**Kick-off: handheld rechargeable pool vacuum**

Owners of home pools want to lift leaves and sand off the floor without a hose, a mains lead or the filter pump. We already sell the poles, the filter bags and a 13.5 V plug-in adaptor. The new cleaner rides on the pole, carries the bag and sells at 20,000 a year.

**It must fit**
- Pole: 29 to 30 mm bore, 8 mm cross holes.
- Bag: 250 mm flat width at its open mouth.

**Cleaning**
- Path at least 450 mm wide. For steps, the user reduces the width to 250 mm or less without tools.
- Floors may be dished to a 3 m radius.
- Bag mouth no higher than 240 mm, so that it stays submerged on shallow ledges.
- Pole angles from 30 to 70 degrees above level, and steering by 40 degrees each way.
- 0.015 bar of suction.

**Power**
- 11.1 V nominal, 18 W, 1.25 hours per charge.
- Recharged within 8 hours, and only when switched off.
- The pump stops within 5 seconds of leaving the water.

**Loads and environment**
- IP68 at 3 m depth (0.3 bar), in chlorinated or salted water and full sun.
- A 100 N push along the pole.
- A 10 N m jerk when the pole reaches the end of its tilt with a full bag.
- 3 N m from a hand on the switch.

**Handling**
- It sinks unaided and rests on the floor, yet weighs no more than 2.5 kg dry.
- Our assembly line has a bench leak tester. Everything that must stay dry should be closed and tested there before final assembly.

Processes and suppliers are open.

# The design

**1. What the brief fixes**

The bag's mouth measures 2 × 250 = 500 mm round, so a 159 mm flange is the most it passes over. The pole fixes a stub just under 29 mm. Water at 3 m presses 0.3 bar on every dry wall. The two width limits cannot be met by one rigid shape.

**2. A narrow core with soft wings**

A rigid foot 450 mm wide fails the 250 mm limit. On a 3 m dish its middle would also stand 225² / (2 × 3000) = 8.4 mm higher than on a flat floor, and suction would leak away there.

I choose a 212 mm core and two clip-on TPU wings, 510 mm over all.
- The channel under them is open over 500 mm. It narrows from 109 mm at the root to about 62 mm at the tip, because less water flows there.
- Each wing slides on sideways. Two tongues enter sockets and a tab drops about 2.5 mm into a slot, which the user presses free.
- Three slits in each skirt let the wing bend.
- The core stands on three 24 mm rollers, so it cannot rock. Each wing tip has two 38 mm wheels on sealed ball bearings.

**3. Motor in the stream, battery behind it**

A pump in line with its battery would be slim. But the motor and gearhead are 74 mm long and the battery pack 69 mm. Stacking them would lift the bag mouth from 212 to about 281 mm, over the 240 mm limit.

So the motor stands upright in the duct. Three 18650 cells stand side by side in a round chamber behind it. Their diagonal, √(55.8² + 69²) = 89 mm, sets the chamber's size. About 26 mm remains on each side of the pod for leaves.

**4. A slow propeller needs a gear**

The 120 mm propeller has two blades of 40 mm pitch on a 36 mm hub.
- Swept area: π × (0.060² − 0.018²) = 0.0103 m².
- Thrust at 0.015 bar: 15 N.
- Torque: 15.4 × 0.040 / 2π = 0.10 N m. I allow 0.02 N m for the seals. The blades' drag comes on top and is not worked out yet.
- The gearmotor gives 0.12 N m at 1,000 rpm and 0.25 N m at its peak.

Driven directly, the same motor would offer only 0.12 / 5.2 = 0.023 N m, hence the 5.2:1 stage. The shaft power is 12.6 W, so motor and gear must reach 70 percent efficiency at 18 W. That is demanding. The gearhead's bearings must also accept the 15 N thrust.

**5. One dry unit, closed on the bench**

Two sealed boxes would need a cable gland each. Instead, chamber, hollow arm and motor capsule are one polycarbonate moulding, and the motor leads run inside the arm. The closed unit slides into the body from the rear, its capsule through a window in the duct.
- O-rings of 101 × 3 and 38 × 2 seal the cover and the capsule lid. Two 8 × 14 × 4 lip seals run on the shaft.
- Without ribs, the cover's 2.5 mm wall would bow about 0.9 mm at 0.3 bar (0.171 p a⁴ / E t³, with a = 50 mm) and bend the board screwed to it. Eight ribs stiffen it.
- A breather membrane covers the hole used for the leak test.

**6. A switch that pierces nothing**

A switch shaft would add another rotary seal. The knob turns on a blind post instead, and its magnet works a reed switch through the wall.
- One window uncovers the charging pins at off and the water probes at on.
- 3 N m puts 3 / 0.0225 = 133 N on the stop peg. At a 1.55 mm lever that bends its root to about 12 MPa.

**7. Making it sink**

The dry unit displaces about 0.77 litre (chamber and cover 0.60, capsule 0.14, arm 0.03) and weighs an estimated 0.8 kg, so it barely sinks. Most plastics here are also close to water's density.

The handle and knuckle are therefore zinc. Their estimated 0.35 kg leaves about 2.9 N under water, which a plastic pair would lose. A 40 g steel bar holds each wing tip down. I estimate 5 N for the whole head.

**8. The pole joint**

- The hinge tilts from 20 to 80 degrees and the swivel turns 45 degrees each way.
- At the end of the tilt, 10 N m at a mean lever of 16.6 mm puts 600 N on a braced shelf of the duct.
- The same moment bends the handle's 16.8 mm journal, bored to 8 mm at its root, to 10,000 / 442 = 23 MPa.
- Acetal bushes and a sleeve keep zinc from rubbing on zinc or steel. Both castings are plated 40 µm thick.
- A torsion spring holds the nose down with at most 0.2 N m. More than an estimated 0.3 N m would lift the rear.

**9. Processes at 20,000 a year**

- Body, frame, brush plate, cowl, knob: ASA for sunlight, injection moulded. The body needs side halves, cores for foot and duct, and a rear slide, so its walls carry draft each way.
- Rollers, wheels, bushes: moulded acetal, which runs on steel without grease.
- Wings, weight covers, axle caps: moulded TPU.
- Handle and knuckle: zinc die casting, with cores right through so that they drain.
- Axles, hinge pin, contacts: cold headed wire.
- Weights: sawn flat bar.

**10. Bought parts and wiring**

Bought: gearmotor, battery pack, seals, wheel bearings, pole clip, brush tufts, magnet, click ball, breather, insulating sleeves, connectors and fasteners.

The motor draws 18 / 11.1 = 1.6 A behind a 3 A resettable fuse. A three-pole battery plug and a two-pole motor plug cannot be swapped. No cable crosses a moving joint.

**Order of assembly**

1. Fit seals and gearmotor to the lid, and lower them into the capsule.
2. Strap in the battery.
3. Fit knob and board to the cover, plug in the leads, close with three screws and leak-test.
4. Slide the unit into the body and fix it with two long screws.
5. Add cowl, pod cap and propeller.
6. Lay in the rollers, then snap on front frame and brush plate.
7. Pin on the handle and slide on the wings.

**Service**

Five screws free the cover for a new battery. The leads have enough slack to lay the cover aside or lift the motor out. The knob is welded shut over the screw that holds it, so knob and cover are replaced together.

**Check against the brief**

| Target | Verdict |
|---|---|
| Path 450 mm; 250 mm reduced | Met: 500 and 212 mm, no tools |
| Bag mouth 240 mm | Met: 212 mm |
| 3 m dish | The tip must rise 3 to 4 degrees and the layout allows 20; wing stiffness to be tested |
| Pole and bag | Pole met: 28.4 mm stub, 6 mm clip pins. The 159 mm flange measures 499.5 mm round against the bag's 500, so the bag's fit is to be tested |
| Tilt 30 to 70 degrees | Hinge range met: 20 to 80. Hard pushing missed below about 48, where the head tips forward |
| Steering 40 degrees | Missed: the swivel turns 45, but its axis is only 16 degrees off the pole. The head turns from the pole's line by asin(sin 16 × sin 45 / cos 30) = 13 degrees with the pole at 30, and by 35 with it at 70 |
| 0.015 bar at 18 W | Not shown: pressure and seals alone take the rated 0.12 N m. Blade drag has to be worked out and the pitch or the gearmotor changed to suit, then tested |
| 1.25 h | 11.1 × 2.2 / 18 = 1.36 h if new cells give their full rated charge; with so little in hand, to be tested. Once they have lost 8 percent it is missed, so the pack needs 18650 cells of higher capacity |
| Charge in 8 h, only when off | 2.2 / 0.45 = 4.9 h plus the taper; the knob covers the pins at on. Time to be tested |
| Stop within 5 s | To be tested with the controller |
| IP68 at 3 m | To be tested |
| 100 N, 10 N m, 3 N m | Low stresses where worked out: 23 MPa in the journal, 12 MPa in the stop peg. The shelf under 600 N and the path of the 100 N push are still to be calculated; whole load path to be tested |
| Sinks; 2.5 kg | Estimated 5 N under water and 2.1 kg; both to be weighed |
| Chlorine, salt, sun | To be tested; the plating on the zinc is a weak spot, and so is the acetal, which needs a grade stabilised against chlorine and sunlight |
| Bench leak test | Met: the one dry unit is closed and tested in step 3, before it enters the body |

Two misses remain. A swivel nearly in line with the pole steers little. Its axis must stand square to both pole and hinge: the same 45 degrees then turn the head by asin(sin 45 / cos 30) = 55 degrees with the pole at 30, and by more when it is steeper. And the hinge sits above the battery chamber, 173 mm high and 157 mm behind the front rollers. Below about 48 degrees of pole angle, a hard push against resistance tends to tip the head forward, and only its small underwater weight resists. The hinge must come down to 80 mm (at 157 × tan 30 = 90.6 the head is on the point of tipping), on arms that reach round the battery chamber; their weight, their room beside the knob and the loads in section 8 have to be worked out afresh. Pushing at 30 degrees, gently and with 100 N, has to be proved in the tank.

The model that follows still has the swivel in line, the hinge at 173 mm and 2,200 mAh cells. All three must be changed, and the blade drag worked out, before it is released for tooling.

design.py (build123d, millimetres) builds the pieces and their assembly, and ends with product, the parts list, where each made piece names the folder of its shop programs. Its other words: bodies: what moves as one, the first standing still; joins: how the copies of a body hold; joints: a tree, each at 0 in the pose drawn; holds_by: the pair that keeps a setting, or hand, or load; lifted: off the floor for this move; stops: copies that meet at the end of a range; followers: pushed along until they touch; rolls: how it runs on the floor; springs: their two ends; cables: drawn only; order: each copy with the way it comes from, and how far; show: about six seconds of the product at work; along: threaded on before the wire is fixed; flexes: a piece that bends as the hinge; yearly: how many are made in a year; spec: the ratings, loads, sizes and flows of such a product; drives: what moves each axis. Part 1 of 3:

FILE: design.py
"""Cordless pool vacuum with clip-on wings, without its pole, filter bag and charger.
x runs along the wings, y forward, z up; the origin is on the floor under the duct."""
import math
from functools import cache

from build123d import *


WALL = 2.5
DRAFT = 1.0
LEAST_DRAFT = 0.6
PLAY = 0.3
SPAN = 510

# ---- Foot and suction channel
SOLE = 10  # underside of the skirts above the floor
FOOT_X, DECK_X, ROOM_X = 106, 86, 82.5
CEILING = 38.2
# x, rear lip, rear roof, roof height, front roof, front lip, fall of the roof over its last KNEE
CHANNEL = [(62, -50.5, -39, 36, 61.5, 67, 6), (FOOT_X, -43.5, -32, 35.5, 60, 65.5, 6), (141, -37, -26, 33.8, 57, 62, 4.5), (172, -30, -20, 32.7, 51, 56, 4.5),
           (203, -24, -15, 32, 44, 48.5, 3.5), (228, -20.5, -12, 32, 39, 43.5, 0.5), (SPAN / 2, -19, -11, 31.6, 37.5, 42, 0.5)]
KNEE = 28
DECK = [(0, 42.2, 90.5), (43, 41.7, 89.3), (DECK_X, 41.2, 86.6)]  # x, crown, front
CROWN_Y, BROW_Z = 15, 26
CORNER_X, CORNER = 75.5, [(56, 42.5), (77, 28.8), (100, 28.8)]  # beside the brow the deck falls with the wings' collars
SKIRT_REAR, SKIRT_FRONT = -74.5, 82
POCKET_X, POCKET_Y, POCKET_Z = 62, -61.5, 36.5  # leaf pocket in front of the brush
BAY_X, BAY_Y, BAY_Z = 71.5, -85.5, 17.5  # room over the brush plate
TAIL_X, TAIL_Z = 35, 26.8  # hood of the rear roller
RAIL_Y, RAIL_Z, SOCKET_X = -72.5, 28.8, 67  # box that takes a wing's rear tongue
FRONT_SOCKET = (70.5, 76.8, 16, 25)  # y and z of the socket for a wing's front tongue
LATCH = (87, 92, -8, 31)  # x and y of the slot for a wing's tab
LEDGES = [(-49.5, -36, 26.1, 28.7), (60, 70.1, 20, 22.7)]  # y and z of the two ledges on each stub that hold a wing's collar down
FRAME_HOOK = (ROOM_X - 0.4, 78.7, 83.7, 21)  # x, y and catch height
PLATE_HOOK = (TAIL_X - WALL - 0.4, -81.5, -76.5, 23.4)  # x, y and catch height
HOOK_ARM, BARB = 1.4, 1.0  # the barbs catch by 0.75
SPIGOT_H, SPIGOT_PLAY = 4, 0.1  # spigots on the sole plates take all loads along the floor off the hooks
FRAME_KEY = (ROOM_X - 1.8, ROOM_X + 2.3, 73.6, 77.4)  # x and y of the front frame's keys in the side walls
PIN_POST = (4, 8.6)

# ---- Duct
TOP, FLANGE_D = 212, 159  # the flange takes a filter bag of 250 mm flat width
DUCT_FOOT, DUCT_NECK = 66, 67.5  # outer radii
THROAT_R, THROAT_Z, MOUTH_R = 62.6, 46.5, 64.6
WINDOW = [(22.4, 38.8), (24.3, 136.8), (18, 140.4), (11, 140.8), (10.6, 147), (5, 161), (0, 161.2)]  # lets the closed motor pod and its shaft in

# ---- Shroud round the power unit: half sections (x, z) at its rim and where it runs into the duct
SHROUD_Y, SHROUD_ROOT_Y = -104, -5
SHROUD_RIM = [(TAIL_X, SOLE), (TAIL_X, 27), (39, 34), (63, 62), (57.5, 65), (57.5, 73), (76, 75.5), (77, 88), (66, 111, 60), (46, 133), (33, 140)]
SHROUD_ROOT = [(36.2, SOLE), (36.2, 29), (38, 35), (55, 61), (53, 63.6), (53, 73.5), (63.5, 76.5), (64, 79), (56, 108, 60), (43, 130), (32, 137)]
SOCKET_RIM = [(33.5, 29.5), (37, 35.4), (59, 61.2), (55, 63.6), (55, 75.2), (73.6, 77.7), (74.4, 87.5), (63.9, 109.6, 57), (44.4, 131), (30.7, 138.3), (30.7, 150)]
SOCKET_ROOT = [(32, 31.3), (35.5, 37), (51.4, 60.6), (50.4, 61.9), (50.4, 76.1), (61, 78.4), (61.4, 79.2), (53.7, 107, 57), (41.2, 128.2), (29.5, 135.6), (29.5, 150)]
SHROUD_BLEND, EAR_BLEND = 9, 14  # radii into the duct
CHEEK_Y = -98  # the shroud's rim is cut back to here at its widest

# ---- Handle
HINGE_Y, HINGE_Z = -87, 172.6
EAR_IN, EAR_OUT, EAR_TOP, EAR_REAR = 30.4, 33.6, 197, -99.5
EAR_RIB_R = 11.4
EAR_GUSSET = [(-55, 141), (-90, 141.5), (-97, 159.9), (-55, 160.5)]  # inside each ear; it runs on to the duct
SHELF_REACH, SHELF_T, FINGER_R = 13.8, 4, 19.5  # the knuckle's fingers meet a shelf on the duct
BRACE_XS, BRACE_T, BRACE_H = (7.2, 16.2), 2, 26
HANDLE_RISE, HANDLE_LOW, HANDLE_HIGH = 36, 20, 80  # degrees above level
SWIVEL_RISE, SWIVEL_TURN = 20, 45
KNUCKLE_X, SPRING_ROOM_X, BARREL_R = 14, 9.3, 13
NOSE_FROM, NOSE_TO, NOSE_R, RING_R = 14, 35, 14, 16
JOURNAL_D, JOURNAL_FROM, JOURNAL_PLAY = 16.8, 17.5, 0.2  # the play is on the radius, before plating
SLEEVE_D, THRUST_T = 20, 1.5  # the swivel bush lines the whole socket
CROSS_PIN_D, CROSS_PIN_AT = 4, (9.6, 23.5)  # above the swivel's axis and along it
PIN_SLEEVE_D = 6  # keeps the stainless pin off both zinc castings
BEND_AT, STUB_D, STUB_L = 56, 28.4, 107  # fits the 29 to 30 mm bore of a 1 1/4 inch pool pole
STUB_EDGE, STUB_INSIDE, STUB_ROOF = -6, 11.2, 11.6  # the stub is a channel, open below
STUB_BAYS = [(40.8, 63.5), (66, 151.8)]  # along the swivel's axis, between collar, cross rib and end wall
STUB_RIDGE, STUB_BEVEL = 3, 28  # the end is bevelled below its ridge, to find the pole
CLIP_AT, CLIP_PIN_D, CLIP_REACH = 20, 6, 22  # pins for the pole's 8 mm cross holes
CLIP_LEG, CLIP_SPREAD = (2.6, 8, 52), 4  # free, each leg stands this much further out: 3 N at rest, 8 N with the pin flush
HINGE_PIN_D, HINGE_HEAD, HINGE_THREAD = 7.95, (14, 4), (6, 10)
BUSH_D, BUSH_STEP, SPIGOT_D = 23, 8.5, 13
SPRING_WIRE, SPRING_R, SPRING_PITCH, SPRING_COILS = 1.5, 8, 2.5, 6  # 0.2 N m at most, which the sunk head's weight outdoes
SPRING_LEGS, SPRING_LEAN, FORK_L = (30.5, 13), 67, 8  # the long leg stands this many degrees above level
LEG_SLEEVE = (2.5, 11)  # keeps the short leg off the knuckle's plating

# ---- Power unit; the cover's sizes run rearward from the seal face
UNIT_Y, UNIT_Z = -112, 89
LUG_CIRCLE, LUG_R, LUG_T = 64.5, 6, 4
LUG_ANGLES = [-90 + 72 * k for k in range(5)]
BOSS_R, BOSS_L = 4.5, 16
MOUNT_ANGLES = LUG_ANGLES[1::3]  # these two screws go on into the body; the other three shut the unit
KEY, KEY_H = (56.5, 60.8, -0.9, 0.9), 2.5  # a blade on the lowest lug lets the cover on one way only
CUP_FLOOR_Y, CUP_FLOOR_R, CUP_R, RIM_R = -62.3, 48.5, 54.5, 57
COVER_SEAL = (101, 3)  # O-ring, stretched by 2.4 % and squeezed by 21 %
SPIGOT_R, SEAL_GAP, SEAL_W, SEAL_LEAD = 51.7, 2.35, 3.9, 2.4  # the gland lies behind a lead-in that opens wider than the ring
LEAD_ANGLE, SEAL_BEAD = 20, 0.15  # a bead keeps each ring on its spigot
COVER_H, COVER_R = 17, 53.8
COVER_RIBS, COVER_RIB = 8, (1.5, 3.5)  # keep the water's pressure from bending the board
BREATHER, BREATHER_D, PATCH = (-30, 30), 5, (11, 0.3)  # a membrane that passes gas, takes the leak test and lifts off if a cell vents
ARM_X, ARM_LOW, ARM_HIGH = 11, 49.5, 94
CAPSULE_LOW, CAPSULE_TOP, CAPSULE_R, CAPSULE_BORE = 42, 133, 22, 39.5
LID_SEAL = (38, 2)  # O-ring, stretched by 3 % and squeezed by 21 %
LID_SPIGOT_D, LID_GLAND_D, LID_GLAND_W, LID_LEAD = 39.2, 42.3, 2.7, 1.8
LID_T, LID_R, LID_SCREW_Y, LID_BOSS_D, LID_H = 3, 23.4, 27, 20, 13
SHAFT_SEAL = (8, 14, 4)
MOTOR_D, MOTOR_L, GEAR_L, MOTOR_PILOT, MOTOR_SCREW_X = 36, 50, 24, (16, 2), 14
SHAFT_D, SHAFT_L, SHAFT_FLAT = 8, 27, 7
CAPSULE_FOOT_R = 21.2  # centres the pod cap
CELL_D, PACK_L, PACK_Y, PACK_Z = 18.6, 69, -71.5, 91  # three 18650 cells in their sleeve
PAD, PAD_SQUEEZE = (50, 16, 3), 0.9  # one behind the pack and one at each end, which take packs of 68 to 72
SADDLE_Z, SADDLE_H = 20, 5  # four saddles centre the pack under its outer cells
STRAP_SCREW_X, STRAP_Y, STRAP_W, STRAP_PLAY = 37, -75, 18, 0.9
BOARD = [(-30, -33, 3), (30, -33, 3), (30, 31, 3), (11.5, 47.7, 3), (-11.5, 47.7, 3), (-34, 33, 3), (-48.2, 9, 3), (-48.2, -9, 3)]
BOARD_T, BOARD_Z = 1.6, 4.4
BOARD_HOLES = [(x, y) for x in (-25, 25) for y in (-21, 23)]
SOCKETS = {"Battery": (0, 29, 3), "Motor": (0, -28, 2)}  # x, y and poles of each JST XH socket
SOCKET_PITCH, SOCKET_H, PLUG_H = 2.5, 7, 9.8
CHARGE_PINS = [(-44, -4.7), (-44, 4.7)]
PROBES = [(-7.5, 43.5), (7.5, 43.5)]  # the knob's window uncovers them at on
CONTACT_D, CONTACT_FROM, CONTACT_TO = 3, 0.3, 21
CONTACT_COLLAR, CONTACT_THREAD = (4.5, 13, 14.5), 5.2  # a hexagon anchors each pin, and its M3 end is bolted to the board
CONTACT_SEAL, CONTACT_WELL, CONTACT_BOSS_D = (3, 1.5), (5.35, 3), 8  # an O-ring, squeezed by 22 %, lies in a well that the board shuts

# ---- Knob
KNOB_R, KNOB_FROM, KNOB_WALL, KNOB_TURN = 57.5, 11.5, 2.2, 90
KNOB_EDGE, KNOB_CROWN, KNOB_DISH = (53, 27.3), (35, 32.5), 28.8
GRIP_Y, GRIP_T, GRIP_Z, BAND_Z = 12.4, 2.7, 39.5, 33.5
KNOB_WINDOW, KNOB_NOTCH, KNOB_HOLE_X = (-36, 20), (18, 7), 7.4  # the window runs from this x out through the rim, down to this z
HUB_R, HUB_Z, PIVOT_D, POST_D, PIVOT_TOP = 31, 17.3, 12, 6.4, 27.7
MAGNET, MAGNET_R, MAGNET_Z = (10, 3), 19, 18.8  # potted in epoxy
BALL_D, DETENT_R, DIMPLE, DETENT_TOP = 4, 18, 0.4, 27.5  # the dimple's edge meets the ball at 37 degrees
CLICK_WIRE, CLICK_SPRING_D, CLICK_FREE = 0.5, 3.8, 11.4  # 7 N on the ball
CLICK_SEAT = 1.45  # the spring seats this far above the ball's centre
STOP_R, STOP_D, STOP_ANGLE = 22.5, 5.6, 225

# ---- Pod and propeller
CAP_PLAN = [(0, 35), (25, 24), (36.5, -5), (31, -27), (22, -43), (17, -54), (0, -60)]
CAP_CENTRE_Y, CAP_WALL = -10, 2.2
CAP_LEVELS = [(33, 0.2), (34.2, 0.5), (37.5, 0.76), (43.5, 0.92), (51, 0.98), (60, 1)]  # height, share of the plan
CAP_HOLES = [(0, 28.5), (0, -35), *((s * x, y) for s in (-1, 1) for x, y in ((12.4, 23), (24, 11), (31, -2), (24, -13), (8, -30)))]
COWL_R, COWL_WALL = 34.6, 1.8
VENT_X, VENT_D = 22, 3  # let the air out of the cowl, so that the cleaner sinks and water cools the capsule
CAP_HOOK = (32.4, 5, 12, 76)  # radius, y and catch height of the cap's two hooks
PROP_Z, PROP_R, PROP_HUB_R, PROP_H, PROP_TURN = 149, 60, 18, 39, -10
PROP_PITCH, BLADE_TOP, BLADE_SPAN, BLADE_T = 40, 32.5, 104, (2.9, 1.8)  # left-handed; 0.015 bar takes 0.1 N m

# ---- Rollers and brush
ROLLER_D, ROLLER_L, ROLLER_PIN = 24, 43, (4, 55)
ROLLERS = {"left": (-55.5, 70), "right": (55.5, 70), "rear": (0, -87.5)}
PIN_SEAT = 2.3  # each end of a roller's pin lies this far in its notch
ROLLER_PINS = {name: (math.copysign(ROOM_X + PIN_SEAT - ROLLER_PIN[1] / 2, x) if x else 0, y) for name, (x, y) in ROLLERS.items()}
SKID = (7.5, 16, 1.8)
TUFTS, TUFT_PITCH, TUFT_Y, TUFT_D = 22, 5.5, -68.5, 3.2
PLATE_Z = SOLE - WALL

# ---- Wings
WING_PIVOT, WING_LIFT, WING_FLEX = (92, 37), 6, 20
WING_SKIRT = [(FOOT_X + PLAY, SKIRT_REAR), (120, SKIRT_REAR, 6), (141, -57, 20), (225, -29.5), (225, 53), (172, 67.5, 200), (FOOT_X + PLAY, SKIRT_FRONT)]
SLITS, SLIT_W = (141, 172, 203), 1.8
COLLAR_X, COLLAR_END, RIDGE_W, RIDGE_PITCH, RIDGE_H = DECK_X + 0.5, 111.5, 4.6, 6.8, 2.4
COLLAR_ARCH = [(-62, 31), (-44, 41), (-18, 44.5), (15, 44.8), (38, 42.8), (62, 37.2), (76, 27.5), (82, 13)]
TAB_Z, TAB_RAMP = 35.9, 35  # the tab rides up its ramp onto the foot and drops 2.5 into the slot
SHELF_X, SHELF_GAP, SHELF_H = 97, 1.7, 5  # the collar's shelves reach in under the ledges, and meet them when it has rocked by WING_LIFT
SHOE_Z = 30  # top of the block at the collar's rear end
CARRIER_X, CARRIER_T = (224, 250), 2.6  # outside faces
CARRIER_ENDS, CARRIER_HORN, CARRIER_TOP = (-59, 81), 34, 47.5
WHEEL_X, WHEEL_YS, WHEEL_D, WHEEL_W, WHEEL_GROOVES = 237, (-43, 65), 38, 16, 8
BEARING, BEARING_GAP = (6, 19, 6), 4  # stainless 626-2RS
SEAT_RIBS, SEAT_RIB_D, SEAT_GRIP = 8, 1.4, 0.1  # crush ribs stand this far into each bearing
AXLE_D, AXLE_HEAD, AXLE_THREAD = 5.97, (11, 3.5), (4, 7)  # slips into the bearings
AXLE_NECK, CAP_BEAD = (9.4, 1.2), 0.6  # the cap's bead lies in a neck under the head
CAP_DISH = (7, 0.7)
WEIGHT, WEIGHT_Y = (15.875, 50, 6.35), 13.5
TROUGH_Z, GUARD_END = 34.7, 1.5  # each mudguard ends this far beyond its axle, between two horns

REAR = Location((0, UNIT_Y, UNIT_Z), (90, 0, 0))
HINGE = Location((0, HINGE_Y, HINGE_Z))
SWIVEL = HINGE * Rot(90 - SWIVEL_RISE, 0, 0)
STUB = Pos(0, 0, BEND_AT) * Rot(SWIVEL_RISE - HANDLE_RISE, 0, 0)  # on the swivel
WINGS = {1: Pos(WING_PIVOT[0], 0, WING_PIVOT[1]) * Rot(0, -WING_LIFT, 0) * Pos(-WING_PIVOT[0], 0, -WING_PIVOT[1]), -1: Location()}


# ---------------------------------------------------------------- sketching aids
def slope(angle):
    return math.tan(math.radians(angle))


def polar(r, angle):
    return r * math.cos(math.radians(angle)), r * math.sin(math.radians(angle))


def outline(points, inset=0):
    """A face in the XY plane through corners (x, y) or (x, y, radius), moved in by inset."""
    if sum(a[0] * b[1] - b[0] * a[1] for a, b in zip(points, points[1:] + points[:1])) < 0:
        points = points[::-1]
    spots, corners, edges = [Vector(*p[:2]) for p in points], [], []
    for before, spot, after, point in zip(spots[-1:] + spots, spots, spots[1:] + spots[:1], points):
        a, b = (spot - before).normalized(), (after - spot).normalized()
        spot = spot + Vector(-a.Y - b.Y, a.X + b.X) * (inset / (1 + a.dot(b)))
        turn = math.atan2(a.cross(b).Z, a.dot(b))
        radius = point[2] - inset * math.copysign(1, turn) if len(point) > 2 else 0
        leg = radius * math.tan(abs(turn) / 2)
        corners.append((spot - a * leg, spot + (b - a).normalized() * (radius / math.cos(turn / 2) - radius), spot + b * leg) if radius > 0 else (spot,))
    for corner, following in zip(corners, corners[1:] + corners[:1]):
        if len(corner) == 3:
            edges.append(Edge.make_three_point_arc(*corner))
        edges.append(Edge.make_line(corner[-1], following[0]))
    return Face(Wire(edges))


def oblong(x0, x1, y0, y1, radius=0):
    return [(*p, radius) if radius else p for p in ((x0, y0), (x1, y0), (x1, y1), (x0, y1))]


def paired(half):
    """A whole outline from its right half."""
    return half + [(-p[0], *p[1:]) for p in half[::-1] if p[0]]


def bowed(*runs):
    """A face from runs of points: two make a line, three an arc, more a spline; lines join the runs."""
    edges = []
    for run, following in zip(runs, runs[1:] + runs[:1]):
        spots = [Vector(*p) for p in run]
        if len(run) > 1:
            edges.append(Edge.make_line(*spots) if len(run) == 2 else Edge.make_three_point_arc(*spots) if len(run) == 3 else Edge.make_spline(spots))
        if (spots[-1] - Vector(*following[0])).length > 1e-6:
            edges.append(Edge.make_line(spots[-1], following[0]))
    face = Face(Wire(edges))
    return face if face.normal_at().Z > 0 else -face


def at_x(x):
    return Plane.YZ.offset(x)


def at_y(y):
    return Plane.XZ.offset(-y)


def at_z(z):
    return Plane.XY.offset(z)


def spanned(*faces, ruled=True):
    return Solid.make_loft([face.outer_wire() for face in faces], ruled)


def drafted(points, plane, height, angle=DRAFT):
    """An outline raised from a plane, leaning in by the draft angle."""
    return spanned(plane * outline(points), plane.offset(height) * outline(points, abs(height) * slope(angle)))


def turned(points, place=Location()):
    """A profile (r, z) turned about z."""
    return place * Solid.revolve(Plane.XZ * outline(points), 360, Axis.Z)


def peg(d, z0, z1, place=Location(), angle=LEAST_DRAFT):
    """A round boss or core pin, d across at z0 and thinner at z1."""
    return turned([(0, z0), (d / 2, z0), (d / 2 - abs(z1 - z0) * slope(angle), z1), (0, z1)], place)


def block(x0, x1, y0, y1, z0, z1):
    return Solid.make_box(x1 - x0, y1 - y0, z1 - z0, Plane((x0, y0, z0)))


def across(face, x0, x1):
    """A sketch (y, z) drawn out along x."""
    return Solid.extrude(at_x(x0) * face, (x1 - x0, 0, 0))


def both(*solids, about=Plane.YZ):
    return [copy for solid in solids for copy in (solid, solid.mirror(about))]


def along_x(y, z):
    return Location((0, y, z), (0, 90, 0))


def channel(x):
    """The row of CHANNEL at any x."""
    a, b = next(((a, b) for a, b in zip(CHANNEL, CHANNEL[1:]) if x <= b[0]), CHANNEL[-2:])
    return [u + (v - u) * (x - a[0]) / (b[0] - a[0]) for u, v in zip(a[1:], b[1:])]


def hat(x, wall=0, foot=SOLE):
    """The channel's section at x, grown by wall and carried down to foot."""
    rear_lip, rear_roof, roof, front_roof, front_lip, fall = channel(x)
    low = foot + wall
    rear, front = (rear_lip + (rear_roof - rear_lip) * (low - SOLE) / (roof - SOLE), front_lip + (front_roof - front_lip) * (low - SOLE) / (roof - fall - SOLE))
    return at_x(x) * outline([(rear, low), (rear_roof, roof, 1), (front_roof - KNEE, roof), (front_roof, roof - fall, 1), (front, low)], -wall)


def bow(x):
    """How far forward the deck's curved front stands at x."""
    return sum(row[2] * math.prod((abs(x) - other[0]) / (row[0] - other[0]) for other in DECK if other is not row) for row in DECK)


def lug(angle):
    return Pos(*polar(LUG_CIRCLE, angle))


# ---------------------------------------------------------------- body
def duct_bore():
    return turned([(0, THROAT_Z), (THROAT_R, THROAT_Z), (MOUTH_R, TOP, 4.5), (MOUTH_R + 6, TOP), (MOUTH_R + 6, TOP + 1), (0, TOP + 1)])


def deck_corner(wall=0):
    """The step beside the brow, grown by wall."""
    section = [(y - wall / 2, z - wall) for y, z in CORNER] + [(100, 50), (CORNER[0][0], 50)]
    fall = [(y, z - 0.25) for y, z in section]
    side = [(CORNER_X - wall, 20), (DECK_X + 5, 20), (DECK_X + 5, 50), (CORNER_X - wall - 0.5, 50)]
    return both(spanned(at_x(CORNER_X - 4) * outline(section), at_x(DECK_X + 0.3) * outline(fall)) & Solid.extrude(at_y(110) * outline(side), (0, -70, 0)))


@cache
def foot_rooms():
    """All that is open to the floor: suction room, inlet, leaf pocket, channels, brush bay, roller hood and latch slots."""
    def plan(z, inset, front):
        lean = 0.45 * (z - SOLE)
        return at_z(z) * outline(paired([(0, channel(0)[0] + lean), (ROOM_X - inset, channel(ROOM_X)[0] + lean), *((x, front(x)) for x in (ROOM_X - inset, 56, 28, 0))]))

    inlet = Solid.revolve(Plane.XZ * bowed([(0, POCKET_Z - 1)], [(THROAT_R + 6, POCKET_Z - 1)],
                                           [(THROAT_R + 6, CEILING), (THROAT_R + 1.7, CEILING + 3.4), (THROAT_R, THROAT_Z)], [(0, THROAT_Z)]), 360, Axis.Z)
    bay = [(0, POCKET_Y - 3), (POCKET_X, POCKET_Y - 3), (POCKET_X, SKIRT_REAR - 1), (BAY_X - 3.5, SKIRT_REAR - 1), (BAY_X - 4.5, BAY_Y + WALL), (0, BAY_Y + WALL)]
    with BuildPart() as rooms:
        loft([plan(SOLE - 1, 0, lambda x: 100 - x / 50), plan(BROW_Z, 0.2, lambda x: 99 - x / 50)], ruled=True)
        loft([plan(BROW_Z, 0.2, lambda x: bow(x) - 2.6), plan(33.5, 0.3, lambda x: bow(x) - 3.6), plan(CEILING, 0.4, lambda x: bow(x) - 15)], ruled=True)
        add(deck_corner(WALL), mode=Mode.SUBTRACT)
        add(drafted(oblong(-POCKET_X, POCKET_X, POCKET_Y, -30), at_z(SOLE - 1), POCKET_Z - SOLE + 1, LEAST_DRAFT))
        add(inlet & drafted(oblong(-80, 80, POCKET_Y + 0.4, 80), at_z(POCKET_Z), 12))
        add(both(spanned(hat(ROOM_X - 2, 0, SOLE - 1), hat(FOOT_X + 1, 0, SOLE - 1))))
        add(drafted(paired(bay[1:-1]), at_z(SOLE - 1), BAY_Z - WALL - SOLE + 1))
        loft([at_z(z) * outline(oblong(-x, x, BAY_Y + WALL + inset, POCKET_Y - 3.1 - inset)) for z, x, inset in ((BAY_Z - WALL - 0.5, 48, 0.2), (20.3, 41, 0.3))],
             ruled=True)
        add(drafted(oblong(-POCKET_X + 0.5, POCKET_X - 0.5, RAIL_Y + WALL, POCKET_Y - 3.3), at_z(SOLE), RAIL_Z - WALL - SOLE, LEAST_DRAFT))
        add(drafted(oblong(-TAIL_X + WALL, TAIL_X - WALL, SHROUD_Y + WALL, POCKET_Y - 3.5), at_z(SOLE - 1), TAIL_Z - SOLE + 1, LEAST_DRAFT))
        add(both(drafted(oblong(*LATCH), at_z(34), 5)))
    return rooms.part


def pin_notches():
    """Blind notches, open below, in which the rollers' pins lie."""
    r, half = ROLLER_PIN[0] / 2 + 0.1, ROLLER_PIN[1] / 2 + 0.2
    top = ROLLER_D / 2 + r - 0.1
    notch = [(-r - 0.1, SOLE - 1), (r + 0.1, SOLE - 1), (r, top, r - 0.2), (-r, top, r - 0.2)]
    return [Pos(x, y) * Solid.extrude(at_x(-half) * outline(notch), (2 * half, 0, 0)) for x, y in ROLLER_PINS.values()]


def key_pockets():
    return both(spanned(*(at_z(z) * outline(oblong(*FRAME_KEY), -play) for z, play in ((SOLE - 1, SPIGOT_PLAY + 0.01), (SOLE + SPIGOT_H + PLAY, SPIGOT_PLAY - 0.05)))))


def pin_post(name):
    """The post over one end of a roller's pin; it stands on the ceiling and tapers toward the floor."""
    (x, y), (thick, wide), end, top = ROLLER_PINS[name], PIN_POST, *{"right": (-1, CEILING), "rear": (1, TAIL_Z)}[name]
    middle = x + end * (ROLLER_PIN[1] / 2 - PIN_SEAT + thick / 2)
    return drafted(oblong(middle - thick / 2, middle + thick / 2, y - wide / 2, y + wide / 2), at_z(top + 0.5), SOLE - top - 0.5, 0.5)


def shroud_room():
    return spanned(at_y(SHROUD_Y) * outline(paired(SOCKET_RIM)), at_y(SHROUD_ROOT_Y) * outline(paired(SOCKET_ROOT)))


def pod_window():
    return drafted(paired(WINDOW), at_y(-55), 13, -LEAST_DRAFT)


def screw_pilots():
    """Pilot holes for the two screws that hold the power unit, and room for the tips of the other three."""
    face = UNIT_Y - SHROUD_Y
    upper = [peg(2.9 if a in MOUNT_ANGLES else 4, face + 1, face - BOSS_L + 2, REAR * lug(a), 0.5) for a in LUG_ANGLES[1:]]
    return upper + [peg(4, face, face - 3.5, REAR * lug(LUG_ANGLES[0]))]


@cache
def make_body():
    """Duct, foot, shroud and ears in one moulding."""
    def deck(x, crown, front):
        rear = channel(x)[0] - 2.8
        return at_x(x) * outline([(rear, SOLE), (rear + 0.45 * (crown - 0.9 - SOLE), crown - 0.9, 3), (CROWN_Y, crown),
                                  (front - 14, crown - 0.9), (front - 1, crown - 5.4, 2), (front, BROW_Z + 4), (front, SOLE)])

    side_x, side_z = polar(LUG_CIRCLE, LUG_ANGLES[1])
    upper_x, upper_z = polar(LUG_CIRCLE, LUG_ANGLES[2])
    with BuildPart() as body:
        # duct with its bag flange, and the shroud, which is hollow from the rear
        wall = [(DUCT_FOOT + (DUCT_NECK - DUCT_FOOT) * share * (0.8 + 0.2 * share), CEILING + 1 + (TOP - CEILING - 6.4) * share) for share in (0, 0.35, 0.7, 1)]
        flange = [wall[-1], (DUCT_NECK + 0.6, TOP - 4), (DUCT_NECK + 2, TOP - 3.3)], [(FLANGE_D / 2 - 0.5, TOP - 2.2)], [(FLANGE_D / 2, TOP - 1.6)], [(FLANGE_D / 2, TOP)]
        duct = Solid.revolve(Plane.YZ * bowed([(0, CEILING + 1)], wall, *flange, [(0, TOP)]), 360, Axis.Z)
        add(duct)
        loft([at_y(SHROUD_Y) * outline(paired(SHROUD_RIM)), at_y(SHROUD_ROOT_Y) * outline(paired(SHROUD_ROOT))], ruled=True)
        on_duct = body.edges().filter_by(lambda edge: abs(math.hypot((edge @ 0.5).X, (edge @ 0.5).Y) - DUCT_NECK) < 1.3)
        fillet(on_duct.filter_by(lambda edge: 100 < (edge @ 0.5).Z < 150 and (edge @ 0.5).Y < 0), SHROUD_BLEND)
        add(shroud_room() - duct, mode=Mode.SUBTRACT)
        cheek = Solid.extrude(at_x(30) * outline([(SHROUD_Y - 1, 74), (CHEEK_Y, 88), (SHROUD_Y - 1, 136)]), (50, 0.9, 0))
        add(both(cheek), mode=Mode.SUBTRACT)
        # ring round the duct's foot; it flares down into the deck and the leaf pocket's roof
        add(turned([(0, CEILING - 0.2), (DUCT_FOOT + 6.5, CEILING - 0.2), (DUCT_FOOT + 3.5, CEILING + 2), (DUCT_FOOT + 3.4, 41.6),
                    (DUCT_FOOT - 0.2, 42.6, 3), (DUCT_FOOT - 0.2, 46), (0, 46)]) & block(-80, 80, -58, 80, 0, 50))
        # a sill joins the duct's foot to the leaf pocket's wall inside the shroud
        add(drafted(oblong(-40, 40, 34, 42.1), at_y(-50), -50 - POCKET_Y + 2.4))
        # deck, the stubs and skirts that take the wings, leaf pocket, rail box and brush bay
        add(both(spanned(*(deck(*row) for row in DECK), ruled=False)))
        add(deck_corner(), mode=Mode.SUBTRACT)
        add(both(spanned(hat(DECK_X - 2, WALL + 0.2), hat(FOOT_X, WALL))))
        add(both(*(drafted(oblong(*ledge), at_x(DECK_X - 0.5), FOOT_X - DECK_X + 0.5, LEAST_DRAFT) for ledge in LEDGES)))
        for x0, (a, b), (c, d) in ((POCKET_X - 2, (SKIRT_REAR - 0.6, -48), (SKIRT_REAR, -42)), (DECK_X - 2, (65, 85), (64, SKIRT_FRONT))):
            add(both(spanned(at_x(x0) * outline(oblong(a, b, SOLE, SOLE + WALL + 0.3)), at_x(FOOT_X) * outline(oblong(c, d, SOLE, SOLE + WALL - 0.2)))))
        add(both(spanned(*(at_x(x) * outline([(POCKET_Y - 3 + fall, SOLE), (POCKET_Y - 3 + fall, POCKET_Z + 2.7 - fall, 3.5),
                                              (-30, POCKET_Z + 3.2 - fall), (-30, SOLE)]) for x, fall in ((0, 0), (POCKET_X + WALL, 0.7))))))
        add(both(spanned(*(at_x(x) * outline([(RAIL_Y - rise, SOLE), (RAIL_Y - rise, RAIL_Z + rise, 4), (-36, RAIL_Z + rise), (-36, SOLE)])
                           for x, rise in ((TAIL_X - 0.5, 0.6), (DECK_X - 0.1, 0))))))
        add(drafted(paired([(BAY_X, RAIL_Y + 1), (BAY_X - 1.5, BAY_Y)]), at_z(SOLE), BAY_Z - SOLE - 1, 0))
        # stepped gusset from the roller hood to the rail box
        step = [(30, 20.3), (41, 20.3), (48, 14.8), (DECK_X + 1, 14.8), (DECK_X + 1, BAY_Z - 0.3), (49.5, BAY_Z + 0.2), (42.5, 22.9), (30, 23.1)]
        gusset_plan = [(TAIL_X - 1, SHROUD_Y + 1), (DECK_X - 0.5, RAIL_Y - 2), (DECK_X - 0.5, RAIL_Y + 1), (TAIL_X - 1, RAIL_Y + 1)]
        gusset = Solid.extrude(at_y(RAIL_Y + 1) * outline(step), (0, -35, 0.5)) & drafted(gusset_plan, at_z(SOLE), 20, 0)
        add(both(gusset, spanned(*(at_y(y) * outline([(TAIL_X - 1, BAY_Z - 3), (48.5, BAY_Z - 3), (41.5, 21.5), (TAIL_X - 1, 21.5)]) for y in (BAY_Y, RAIL_Y)))))
        # fins beside the lowest lug
        add(both(spanned(*(at_y(y) * outline(oblong(TAIL_X - WALL + inset, TAIL_X - inset, SOLE, top))
                           for y, top, inset in ((SHROUD_Y, 27, 0), (SHROUD_Y - 3.5, 13, 0.1))))))
        # ears with their U ribs, and the braced shelf that stops the knuckle
        ear = [(-48, 134), (SHROUD_Y, 137.5), (SHROUD_Y, 146), (EAR_REAR, 151, 6), (EAR_REAR, EAR_TOP, 5), (-48, EAR_TOP + 2)]
        ear_plan = drafted([(EAR_IN - 0.5, -47), (EAR_IN + 0.2, SHROUD_Y - 1), (EAR_OUT, SHROUD_Y - 1), (EAR_OUT, -58, EAR_BLEND), (43, -51), (43, -47)],
                           at_z(130), 75, 0)
        add(both(drafted(ear, at_x(EAR_IN - 0.5), 14, 2) & ear_plan))
        low, high = EAR_GUSSET[0][1], EAR_GUSSET[-1][1]
        wedge = spanned(*(at_y(y) * outline([(EAR_IN + 1, low), (EAR_IN - more, low), (EAR_IN - 1.4 - more, high), (EAR_IN + 1, high)])
                          for y, more in ((-100, 0), (-55, 0.6))))
        add(both(wedge & across(outline(EAR_GUSSET), 20, 40)))
        bail = [(-25, HINGE_Z - EAR_RIB_R), (-25, HINGE_Z + EAR_RIB_R), (HINGE_Y - EAR_RIB_R, HINGE_Z + EAR_RIB_R, EAR_RIB_R - 0.4),
                (HINGE_Y - EAR_RIB_R, HINGE_Z - EAR_RIB_R, EAR_RIB_R - 0.4)]
        hollow = spanned(at_x(EAR_OUT) * outline(bail, 2.4), at_x(60) * outline(bail, 2.1))
        rib_plan = Solid.extrude(at_z(155) * bowed([(EAR_OUT - 1, -100)], [(37.5, -100), (41.5, -63), (55.5, -36)], [(EAR_OUT - 1, -36)]), (0, 0, 35))
        add(both((drafted(bail, at_x(EAR_OUT - 1), 26, LEAST_DRAFT) & rib_plan) - hollow))
        add(spanned(*(at_y(y) * outline(oblong(-EAR_IN - 1, EAR_IN + 1, HINGE_Z - t / 2, HINGE_Z + t / 2))
                      for y, t in ((HINGE_Y + SHELF_REACH, SHELF_T), (-57, SHELF_T + 0.35)))))
        for x in BRACE_XS:
            add(both(spanned(*(at_y(y) * outline(oblong(x - t / 2, x + t / 2, HINGE_Z - h / 2, HINGE_Z + h / 2))
                               for y, t, h in ((HINGE_Y + SHELF_REACH + PLAY, BRACE_T, SHELF_T - 0.2), (-63, BRACE_T + 0.3, BRACE_H))))))
        # the spring's long leg lies on a ramp between the cheeks of a fork
        tip = (SPRING * Pos(spring_path()[0] @ 0)).position
        cheeks = tip.X - SPRING_WIRE / 2 - 1, tip.X + SPRING_WIRE / 2 + 1
        for x in cheeks:
            add(drafted(oblong(x - 0.9, x + 0.9, tip.Z - FORK_L - 0.5, tip.Z + 2, 0.5), at_y(tip.Y + 3), 7))
        bed = tip.Y + SPRING_WIRE / 2 / math.sin(math.radians(SPRING_LEAN))
        ramp = [(bed + 2, tip.Z - FORK_L - 0.1), (bed - FORK_L / slope(SPRING_LEAN), tip.Z - FORK_L), (bed + 2, tip.Z + 2 * slope(SPRING_LEAN))]
        add(across(outline(ramp), *cheeks) & block(-20, 20, HINGE_Y, 0, HINGE_Z, tip.Z + 1.5))
        # bosses behind the cover's lugs
        nose = drafted([(25, SHROUD_Y), (70, SHROUD_Y), (70, SHROUD_Y + BOSS_L), (25, SHROUD_Y + BOSS_L + 1.5)], at_z(50), 110, 0)
        for x, z, tie in ((side_x, UNIT_Z + side_z, 5), (upper_x, UNIT_Z + upper_z, 5.5)):
            boss = [(x - tie, z - BOSS_R - 0.2), (x + BOSS_R, z - BOSS_R, BOSS_R - 0.3), (x + BOSS_R, z + BOSS_R, BOSS_R - 0.3), (x - tie, z + BOSS_R + 0.2)]
            add(both((Solid.extrude(at_y(SHROUD_Y) * outline(boss), (0, BOSS_L + 2, 0)) & nose) - shroud_room()))
        for a in LUG_ANGLES[1:]:
            face = UNIT_Y - SHROUD_Y
            add(peg(8, face - 0.5, face + abs(polar(LUG_CIRCLE, a)[0]) * slope(LEAST_DRAFT), REAR * lug(a)))
        # rooms and openings
        add([duct_bore(), foot_rooms(), pod_window(), *screw_pilots()], mode=Mode.SUBTRACT)
        sockets = [spanned(*(at_x(x) * outline([(RAIL_Y + WALL + inset, SOLE + WALL + inset), (RAIL_Y + WALL + inset, RAIL_Z - WALL - inset, 2),
                                                (channel(x)[0] + 4.5, RAIL_Z - WALL - inset), (channel(x)[0] - 1.7, SOLE + WALL + inset)])
                             for x, inset in ((SOCKET_X, 0.55), (DECK_X, 0.3)))),
                   drafted(oblong(*FRONT_SOCKET), at_x(DECK_X + 0.1), -5),
                   drafted(oblong(FRAME_HOOK[1] - PLAY, FRAME_HOOK[2] + PLAY, FRAME_HOOK[3] - 0.1, FRAME_HOOK[3] + 4), at_x(DECK_X + 0.1), -5),
                   drafted(oblong(PLATE_HOOK[1] - PLAY, PLATE_HOOK[2] + PLAY, PLATE_HOOK[3] - 0.1, PLATE_HOOK[3] + 2.9), at_x(TAIL_X + 1.5), -5),
                   peg(8.2, EAR_OUT + 0.1, EAR_IN - 1, along_x(HINGE_Y, HINGE_Z))]
        add(both(*sockets), mode=Mode.SUBTRACT)
        # posts for the rollers' pins
        add(both(pin_post("right"), pin_post("rear")))
        add([*pin_notches(), *key_pockets()], mode=Mode.SUBTRACT)
    return body.part


def hook_window(x, y0, y1, catch):
    """The room under a barb, open through the sole plate."""
    section = [(x - 0.3, PLATE_Z - 1), (x + 2.1, PLATE_Z - 1), (x + 1.7, catch), (x, catch)]
    return Solid.extrude(at_y(y0 - 1) * outline(section), (0, y1 - y0 + 2, 0)) & drafted(oblong(x - 4, x + 4, y0 - 0.2, y1 + 0.2), at_z(PLATE_Z - 1), 25, LEAST_DRAFT)


def hook(x, y0, y1, catch, head):
    """A snap arm that stands on a sole plate with its barb toward +x."""
    arm = [(x - HOOK_ARM - 0.6, SOLE - 1), (x + BARB, SOLE - 1), (x + BARB, catch + 0.5), (x - 0.3, catch + head), (x - HOOK_ARM + 0.1, catch + head)]
    return Solid.extrude(at_y(y0) * outline(arm), (0, y1 - y0, 0)) & drafted(oblong(x - 4, x + 4, y0, y1), at_z(SOLE - 1), 25)


def spigot(points):
    return drafted(points, at_z(SOLE), SPIGOT_H, 1.5)


def roller_skids(x, y):
    """Flat skids on both sides of a roller."""
    wide, long, high = SKID
    middles = (x - (ROLLER_L + wide) / 2 - 0.6, x + (ROLLER_L + wide) / 2 + 0.6)
    return [spanned(*(at_z(z) * outline(oblong(u - wide / 2 + side, u + wide / 2 - side, y - long / 2 + end, y + long / 2 - end))
                      for z, side, end in ((PLATE_Z, 0, 0), (PLATE_Z - high, 0.3, 1.2)))) for u in middles]


@cache
def make_front_frame():
    """Bumper and keeper of the two front rollers."""
    x, y = ROLLERS["right"]
    edge = DECK_X + 0.5

    def strip(x0, x1, back, front, z, inset=0):
        xs = (x0 + inset, (x0 + x1) / 2, x1 - inset)
        return at_z(z) * bowed([(u, bow(u) + front - inset) for u in xs], [(u, bow(u) + back + inset) for u in xs[::-1]])

    with BuildPart() as frame:
        extrude(at_z(PLATE_Z) * bowed([(-edge, 61.5)], [(-edge, bow(edge) + 2), (0, bow(0) + 2.8), (edge, bow(edge) + 2)],
                                      [(edge, 61.5)], [(x + 22, 60)], [(-x - 22, 60)]), WALL)
        with Locations((0, 0, PLATE_Z)):
            Cylinder(THROAT_R + 4.5, 3 * WALL, mode=Mode.SUBTRACT)
        add(both(block(x - ROLLER_L / 2 - 0.5, x + ROLLER_L / 2 + 0.5, 50, y + ROLLER_D / 2 + 0.7, 0, 20)), mode=Mode.SUBTRACT)
        # front wall: a raised middle panel between two recesses
        top = BROW_Z - 0.2
        for x0, x1, back, front in ((-27, 27, -2.3, 0), (25.2, 79, -4, -1.8), (-79, -25.2, -4, -1.8)):
            loft([strip(x0, x1, back, front, SOLE), strip(x0, x1, back, front, top, 0.2)], ruled=True)
        add(both(*roller_skids(x, y)))
        # a key in each side wall, and a fork round each pin post
        post = pin_post("right").faces().sort_by(Axis.Z)[0].bounding_box()
        (x0, y0, _), (x1, y1, _), play = post.min, post.max, SPIGOT_PLAY
        fork = [(x1, y0 - play), (x1, y0 - 2.3), (x0 - 2.3, y0 - 2.3), (x0 - 2.3, y1 + 2.3), (x1, y1 + 2.3),
                (x1, y1 + play), (x0 - play, y1 + play), (x0 - play, y0 - play)]
        add(both(spigot(oblong(*FRAME_KEY)), spigot(fork)))
        add(both(hook(*FRAME_HOOK, 3)))
        add(both(hook_window(*FRAME_HOOK)), mode=Mode.SUBTRACT)
    return frame.part


def tuft_places():
    return [Pos((k - (TUFTS - 1) / 2) * TUFT_PITCH, TUFT_Y, PLATE_Z) for k in range(TUFTS)]


@cache
def make_brush_plate():
    """Rear sole: it carries the tufts and keeps the rear roller in."""
    x, y = ROLLERS["rear"]
    half = [(POCKET_X + 1, POCKET_Y, 1), (BAY_X, POCKET_Y - 9, 4), (BAY_X, BAY_Y, 1), (TAIL_X, BAY_Y), (TAIL_X, SHROUD_Y - 3.5, 1), (0, SHROUD_Y - 5.5, 150)]
    with BuildPart() as plate:
        extrude(at_z(PLATE_Z) * outline(paired(half)), WALL)
        add(drafted(oblong(-POCKET_X + 0.7, POCKET_X - 0.7, TUFT_Y - 3.3, TUFT_Y + 3.3, 2), at_z(SOLE), 4))
        add([peg(TUFT_D, 0, 5, place) for place in tuft_places()], mode=Mode.SUBTRACT)
        add(block(-ROLLER_L / 2 - 0.5, ROLLER_L / 2 + 0.5, y - ROLLER_D / 2 - 0.7, y + ROLLER_D / 2 + 0.7, 0, 20), mode=Mode.SUBTRACT)
        add(roller_skids(x, y))
        # spigots in the hood's rear corners and against the leaf pocket's wall
        side, rear, front = TAIL_X - WALL - SPIGOT_PLAY, SHROUD_Y + WALL + SPIGOT_PLAY, POCKET_Y - 3 - SPIGOT_PLAY
        add(both(spigot([(side, rear), (side, rear + 8), (side - 2, rear + 8), (side - 2, rear + 2), (side - 8, rear + 2), (side - 8, rear)]),
                 spigot(oblong(POCKET_X - 18, POCKET_X - 8, front - 1.6, front))))
        add(both(hook(*PLATE_HOOK, 2.5)))
        add(both(hook_window(*PLATE_HOOK)), mode=Mode.SUBTRACT)
    return plate.part


@cache
def make_roller():
    r, half, bore = ROLLER_D / 2, ROLLER_L / 2, ROLLER_PIN[0] / 2 + 0.1
    end = [(bore, 0), (r, 0), (r - 0.22, half, 0.8), (r - 2, half), (r - 2.25, 1.2), (bore + 2, 1.2), (bore + 1.75, half), (bore + 0.5, half), (bore + 0.2, half - 0.4)]
    with BuildPart() as roller:
        revolve(Plane.XZ * outline(end), Axis.Z)
        mirror(about=Plane.XY)
    return roller.part


# ---------------------------------------------------------------- power unit
def lug_ring(rim_r, z0, z1):
    """The round flange with five lugs that housing and cover share, drafted toward the rear."""
    ear = [(rim_r - 3, -LUG_R - 0.5), (LUG_CIRCLE + LUG_R, -LUG_R, LUG_R - 0.4), (LUG_CIRCLE + LUG_R, LUG_R, LUG_R - 0.4), (rim_r - 3, LUG_R + 0.5)]
    return [peg(2 * rim_r, z0, z1), *(Rot(0, 0, a) * drafted(ear, at_z(z0), z1 - z0) for a in LUG_ANGLES)]


def behind_flange():
    """All behind the front of the housing's flange, which falls back toward both sides for draft."""
    fall = 100 * slope(LEAST_DRAFT)
    return drafted([(-100, SHROUD_Y - fall), (0, SHROUD_Y), (100, SHROUD_Y - fall), (100, UNIT_Y - 50), (-100, UNIT_Y - 50)], at_z(-20), 220, 0)


def arm_section(inset=0, taper=0):
    return outline(paired([(0, ARM_LOW, 4), (ARM_X, ARM_LOW + 1.5, 5), (ARM_X, ARM_HIGH - 10, 8), (0, ARM_HIGH, 6)]), inset + taper)


def chamber_room():
    """Battery chamber with the O-ring's gland, and the cable way through the arm."""
    floor, gland, depth = UNIT_Y - CUP_FLOOR_Y + 3, SPIGOT_R + SEAL_GAP, SEAL_LEAD + SEAL_W
    cup = turned([(0, floor), (CUP_FLOOR_R - 2.2, floor, 1.5), (SPIGOT_R + 0.3, -10), (SPIGOT_R + 0.45, -depth),
                  (gland - 0.03, -depth), (gland + 0.03, -SEAL_LEAD), (gland + SEAL_LEAD * slope(LEAD_ANGLE), 0), (0, 0)], REAR)
    return [cup, spanned(at_y(CUP_FLOOR_Y - 4) * arm_section(2.2), at_y(-14) * arm_section(2.2, 0.6))]


def capsule_room():
    r, gland, mouth = CAPSULE_BORE / 2, LID_GLAND_D / 2, CAPSULE_TOP - LID_LEAD
    return turned([(0, CAPSULE_LOW + 2.6), (r - 0.85, CAPSULE_LOW + 3.3, 1.5), (r + 0.2, mouth - LID_GLAND_W), (gland - 0.02, mouth - LID_GLAND_W),
                   (gland + 0.02, mouth), (gland + LID_LEAD * slope(LEAD_ANGLE), CAPSULE_TOP), (0, CAPSULE_TOP)])


def seal_spigot(r, gap, lead, width, nose):
    """A spigot's profile from its tip up to z = 0: a nose, the bead, the O-ring's seat and the shoulder that pushes the ring home."""
    seat = -lead - width
    return [(r - 0.4, seat - nose), (r + SEAL_BEAD, seat - 0.5), (r + SEAL_BEAD, seat - 0.2), (r - 0.03, seat + 0.1),
            (r + 0.03, -lead - 0.6), (r + 0.3, -lead), (r + gap - 0.2, -lead), (r + gap - 0.1, 0)]


def lid_pilots():
    return [peg(2.45, CAPSULE_TOP, CAPSULE_TOP - 11, Pos(0, y), 0.5) for y in (-LID_SCREW_Y, LID_SCREW_Y)]

@cache
def make_power_housing():
    """Battery chamber, arm and motor capsule in one dry moulding."""
    face, floor = UNIT_Y - SHROUD_Y, CUP_FLOOR_Y - 3
    with BuildPart() as housing:
        add(turned([(0, UNIT_Y - CUP_FLOOR_Y), (CUP_FLOOR_R, UNIT_Y - CUP_FLOOR_Y, 1), (CUP_R, face - 2.5), (CUP_R + 1.2, face - 0.5),
                    (CUP_R + 1.2, face + 1), (0, face + 1)], REAR))
        # the floor and its crest shut the window in the duct; they fall back toward both sides for draft
        crest = Solid.extrude(at_y(CUP_FLOOR_Y) * outline(paired(WINDOW), PLAY), (0, -3, 0))
        add(crest & drafted(paired([(0, CUP_FLOOR_Y), (30, CUP_FLOOR_Y), (30, floor + 0.6), (0, floor + 0.2)]), at_z(CAPSULE_TOP - 13), 45, 0))
        add(drafted([(-60, CUP_FLOOR_Y - 0.75), (0, CUP_FLOOR_Y), (60, CUP_FLOOR_Y - 0.75), (0, CUP_FLOOR_Y + 5)], at_z(30), 140, 0), mode=Mode.SUBTRACT)
        add([(REAR * solid) & behind_flange() for solid in lug_ring(RIM_R, face - 0.5, 0)])
        loft([at_y(CUP_FLOOR_Y - 1) * arm_section(), at_y(-10) * arm_section(0, 0.6)], ruled=True)
        neck, low = CAPSULE_FOOT_R, CAPSULE_LOW
        revolve(Plane.XZ * outline([(0, low), (neck - 1, low + 0.7), (neck, low + 2.6), (neck, ARM_LOW - 1.7),
                                    (CAPSULE_R, CAPSULE_TOP - 9.5), (LID_R, CAPSULE_TOP - 6.5), (LID_R, CAPSULE_TOP), (0, CAPSULE_TOP)]), Axis.Z)
        for side in (-1, 1):
            add(turned([(0, CAPSULE_TOP - 13.4), (3.4, CAPSULE_TOP - 12.8, 1), (3.4, CAPSULE_TOP), (0, CAPSULE_TOP)], Pos(0, side * LID_SCREW_Y)))
            add(block(-1.2, 1.2, side * 23.5 - 2.5, side * 23.5 + 2.5, CAPSULE_TOP - 12, CAPSULE_TOP))
        add(block(-2, 2, LID_SCREW_Y, LID_SCREW_Y + 3.5, CAPSULE_TOP - 9, CAPSULE_TOP - 3))  # pad for the gate
        add([*chamber_room(), capsule_room(), *lid_pilots()], mode=Mode.SUBTRACT)
        add([peg(4 if a in MOUNT_ANGLES else 2.95, 0, face, REAR * lug(a), 0.5) for a in LUG_ANGLES], mode=Mode.SUBTRACT)
        add([REAR * Rot(0, 0, a) * drafted(oblong(*KEY[:2], -4, 4, 1), at_z(0), face + 2.6) for a in LUG_ANGLES], mode=Mode.SUBTRACT)
        add(REAR * Rot(0, 0, LUG_ANGLES[0]) * drafted(oblong(KEY[0] - 0.15, KEY[1] + 0.15, *KEY[2:]), at_z(face + 2), KEY_H - face - 2, LEAST_DRAFT))
        # ribs and saddles under the battery, end stops with a lead-in for its pads, and bosses for its strap
        bay = PACK_L / 2 + PAD[2] - PAD_SQUEEZE
        add(both(drafted(oblong(CELL_D - 1, CELL_D + 1, PACK_Z - bay - 1, PACK_Z + bay + 1), at_y(floor + 0.5), floor + 0.5 - PACK_Y)))
        seat = peg(CELL_D + 2 * PLAY, 30, 150, Pos(CELL_D, PACK_Y - CELL_D / 2), 0)
        for z in (PACK_Z - SADDLE_Z, PACK_Z + SADDLE_Z):
            add(both(drafted(oblong(CELL_D, 1.5 * CELL_D + 1.2, z - 1, z + 1), at_y(floor + 0.5), floor + 0.5 - PACK_Y + SADDLE_H) - seat))
        stop, rear = drafted(oblong(CELL_D - 1.2, CELL_D + 1.2, 30, 150), at_y(floor + 0.5), 30, LEAST_DRAFT), PACK_Y - CELL_D
        for side in (-1, 1):
            wall = UNIT_Z + side * math.sqrt((CUP_FLOOR_R - 1) ** 2 - CELL_D ** 2)
            flank = [(floor + 0.5, PACK_Z + side * (bay - 0.15)), (rear + 2, PACK_Z + side * (bay + 0.1)), (rear - 2, PACK_Z + side * (bay + 2)),
                     (rear - 2, wall + side * 4), (floor + 0.5, wall)]
            add(both(across(outline(flank), CELL_D - 2, CELL_D + 2) & stop))
        post = Location((STRAP_SCREW_X, floor + 0.5, PACK_Z), (90, 0, 0))
        add(both(peg(6.6, 0, floor + 0.5 - STRAP_Y, post)))
        add(both(peg(2.45, floor + 0.5 - STRAP_Y, 1, post, 0.5)), mode=Mode.SUBTRACT)
    return housing.part


@cache
def make_capsule_lid():
    """Carries the gearmotor and the two shaft seals; its origin is on the motor's face."""
    seat, seal = LID_H - 2 * SHAFT_SEAL[2], SHAFT_SEAL[1] / 2 - 0.05
    pilot, spigot = MOTOR_PILOT[0] / 2 + 0.1, seal_spigot(LID_SPIGOT_D / 2, (LID_GLAND_D - LID_SPIGOT_D) / 2, LID_LEAD, LID_GLAND_W, 2)
    with BuildPart() as lid:
        revolve(Plane.XZ * outline([(4.6, seat), (4.6, MOTOR_PILOT[1] + 0.3), (pilot, MOTOR_PILOT[1] + 0.3), (pilot + 0.05, 0),
                                    (MOTOR_D / 2 + 0.15, 0), (MOTOR_D / 2 + 0.25, spigot[0][1]), *spigot,
                                    (LID_R, 0), (LID_R - 0.06, LID_T), (LID_BOSS_D / 2 + 0.08, LID_T),
                                    (LID_BOSS_D / 2 - 0.02, LID_H - 0.5), (LID_BOSS_D / 2 - 0.4, LID_H),
                                    (seal + 0.4, LID_H), (seal + 0.04, LID_H - 0.5), (seal - 0.04, seat)]), Axis.Z)
        add(both(drafted([(-5, LID_R - 2), (5, LID_R - 2), (3.4, LID_SCREW_Y + 3.6, 3), (-3.4, LID_SCREW_Y + 3.6, 3)], at_z(0), LID_T), about=Plane.XZ))
        with Locations(*((0, y, LID_T) for y in (-LID_SCREW_Y, LID_SCREW_Y)), *((x, 0, LID_T) for x in (-MOTOR_SCREW_X, MOTOR_SCREW_X))):
            Hole(1.6, LID_T)
    return lid.part


def cap_shell(inset):
    """The pod cap's egg-shaped bowl, or the room inside it."""
    plan = paired(CAP_PLAN)

    def level(z, share):
        sink = inset * (1 - share ** 3)
        share -= inset * share ** 3 / 36
        points = [(x * share, CAP_CENTRE_Y + (y - CAP_CENTRE_Y) * (share + inset * 0.004), z + sink) for x, y in plan]
        return Face(Wire([Edge.make_spline(points, periodic=True, parameters=list(range(len(points) + 1)))]))

    return spanned(*(level(*row) for row in CAP_LEVELS), ruled=False)


def cap_notch():
    return spanned(*(at_y(y) * outline(paired([(ARM_X + 0.3, ARM_LOW - 0.5, 4), (ARM_X + 0.5, CAP_LEVELS[-1][0] + 2)])) for y in (-65, -30)))


@cache
def make_pod_cap():
    """Free-draining nose of the pod; it hooks into the cowl, so that the two clasp the capsule from both ends."""
    bore, ring_top, rim = CAPSULE_FOOT_R + 0.25, ARM_LOW - 0.8, CAP_LEVELS[-1][0]
    r, y0, y1, catch = CAP_HOOK
    with BuildPart() as cap:
        add(cap_shell(0))
        add(cap_shell(CAP_WALL), mode=Mode.SUBTRACT)
        ring = turned([(bore - 0.25, 30), (bore + 1.95, 30), (bore + 1.55, ring_top), (bore + 0.45, ring_top), (bore, ring_top - 0.8)])
        strip = drafted(oblong(20, 40, y0, y1), at_z(40), 45, LEAST_DRAFT)
        root = turned([(r - 2.1, 41), (r + 4, 41), (r + 4, rim + 1), (r - 1.8, rim + 1)]) & strip
        add([feature & cap_shell(CAP_WALL / 2) for feature in (ring, *both(root))])
        arm = [(r - 1.7, rim - 1), (r + 0.1, rim - 1), (r, catch), (r + BARB, catch), (r + BARB, catch + 0.5), (r - 0.3, catch + 4), (r - HOOK_ARM, catch + 4)]
        add(both(turned(arm) & strip))
        add(peg(3, CAP_LEVELS[0][0] + 1.5, CAPSULE_LOW - 0.2))  # meets the capsule's foot
        add([cap_notch(), *(peg(2, 30, 58, Pos(x, y), 0.5) for x, y in CAP_HOLES)], mode=Mode.SUBTRACT)
    return cap.part


def cowl_window():
    r, y0, y1, catch = CAP_HOOK
    return drafted(oblong(y0 - PLAY, y1 + PLAY, catch - 0.2, catch + 4.5), at_x(COWL_R + 1), -8)


def cowl_slot():
    return spanned(*(at_y(y) * outline(paired([(ARM_X + 0.8, 55), (ARM_X + 0.3, ARM_HIGH - 9, 8), (0, ARM_HIGH + 1, 6)])) for y in (-40, -25)))


@cache
def make_pod_cowl():
    """Fairing round the motor capsule; it is centred on the lid's boss, and its lip keeps the shaft seals in."""
    low, seat, boss = CAP_LEVELS[-1][0] + PLAY, CAPSULE_TOP + LID_H, LID_BOSS_D / 2 - 0.04
    r = COWL_R - 0.9
    with BuildPart() as cowl:
        revolve(Plane.XZ * outline([(COWL_R, low), (r, seat - 1, 4), (15, seat + 2), (5, seat + 2), (5, seat), (boss - 0.03, seat),
                                    (boss + 0.03, seat - 4.5), (boss + 0.4, seat - 5), (boss + 1.6, seat - 5), (boss + 1.7, seat + 0.1),
                                    (15, seat + 0.1), (r - COWL_WALL, seat - 2.6, 2.4), (COWL_R - COWL_WALL, low)]), Axis.Z)
        add([cowl_slot(), *both(cowl_window(), peg(VENT_D, seat + 2, seat - 3, Pos(VENT_X, 0), 0))], mode=Mode.SUBTRACT)
    return cowl.part


def blade_slab():
    """The left-hand screw surface of one blade, thickest at its root."""
    def section(angle):
        z, (root, tip) = BLADE_TOP - PROP_PITCH * angle / 360, BLADE_T
        return Rot(0, 0, angle) * (Plane.XZ * outline([(12, z - root / 2), (PROP_R + 3, z - tip / 2), (PROP_R + 3, z + tip / 2), (12, z + root / 2)]))

    return spanned(*(section(-10 + (BLADE_SPAN + 20) * k / 8) for k in range(9)), ruled=False)


def under_blade():
    """The room under one blade's middle surface, which the mould's core half forms."""
    def section(angle):
        return Rot(0, 0, angle) * (Plane.XZ * outline(oblong(PROP_HUB_R - 1, PROP_R + 2, -5, BLADE_TOP - PROP_PITCH * angle / 360)))

    return spanned(*(section(-4 + (BLADE_SPAN + 6) * k / 8) for k in range(9)), ruled=False)


def blade_plan():
    """One blade seen from above: a straight trailing edge, a round tip and a swept leading edge."""
    tip = [polar(PROP_R, a) for a in (2, 30, 58)]
    lead = [tip[-1], polar(PROP_R - 5, 75), polar(42, 91), polar(28, BLADE_SPAN - 3), polar(PROP_HUB_R - 1.5, BLADE_SPAN)]
    root = [polar(PROP_HUB_R - 1.5, a) for a in (BLADE_SPAN, 55, -3)]
    return Solid.extrude(at_z(0) * bowed([polar(PROP_R - 3, -1)], tip, lead, root), (0, 0, PROP_H))


@cache
def make_propeller():
    """Two blades on a hollow, domed hub with a D bore; its origin is at the foot of the hub."""
    depth = CAPSULE_TOP + SHAFT_L - PROP_Z
    r = PROP_HUB_R
    with BuildPart() as propeller:
        revolve(Plane.XZ * outline([(1.7, depth), (1.7, depth + 3), (3.3, depth + 3), (3.8, PROP_H), (7, PROP_H),
                                    (r - 0.7, PROP_H - 3.5, 4), (r, 2), (r - 2.2, 2), (r - 2.9, PROP_H - 5.4, 2), (6.9, PROP_H - 3),
                                    (6.2, 0), (3, 0), (3, depth)]), Axis.Z)
        flat = SHAFT_FLAT - SHAFT_D / 2 + 0.03
        add(peg(SHAFT_D + 0.16, 0, depth, angle=0.5) & spanned(at_z(0) * outline(oblong(-5, flat + 0.1, -5, 5)), at_z(depth) * outline(oblong(-5, flat, -5, 5))),
            mode=Mode.SUBTRACT)
        # under each blade the hub's draft runs the other way
        for feature in (blade_slab() & blade_plan(), under_blade() & peg(2 * r + 0.04, 2, PROP_H, angle=-DRAFT)):
            add([feature, Rot(0, 0, 180) * feature])
    return propeller.part
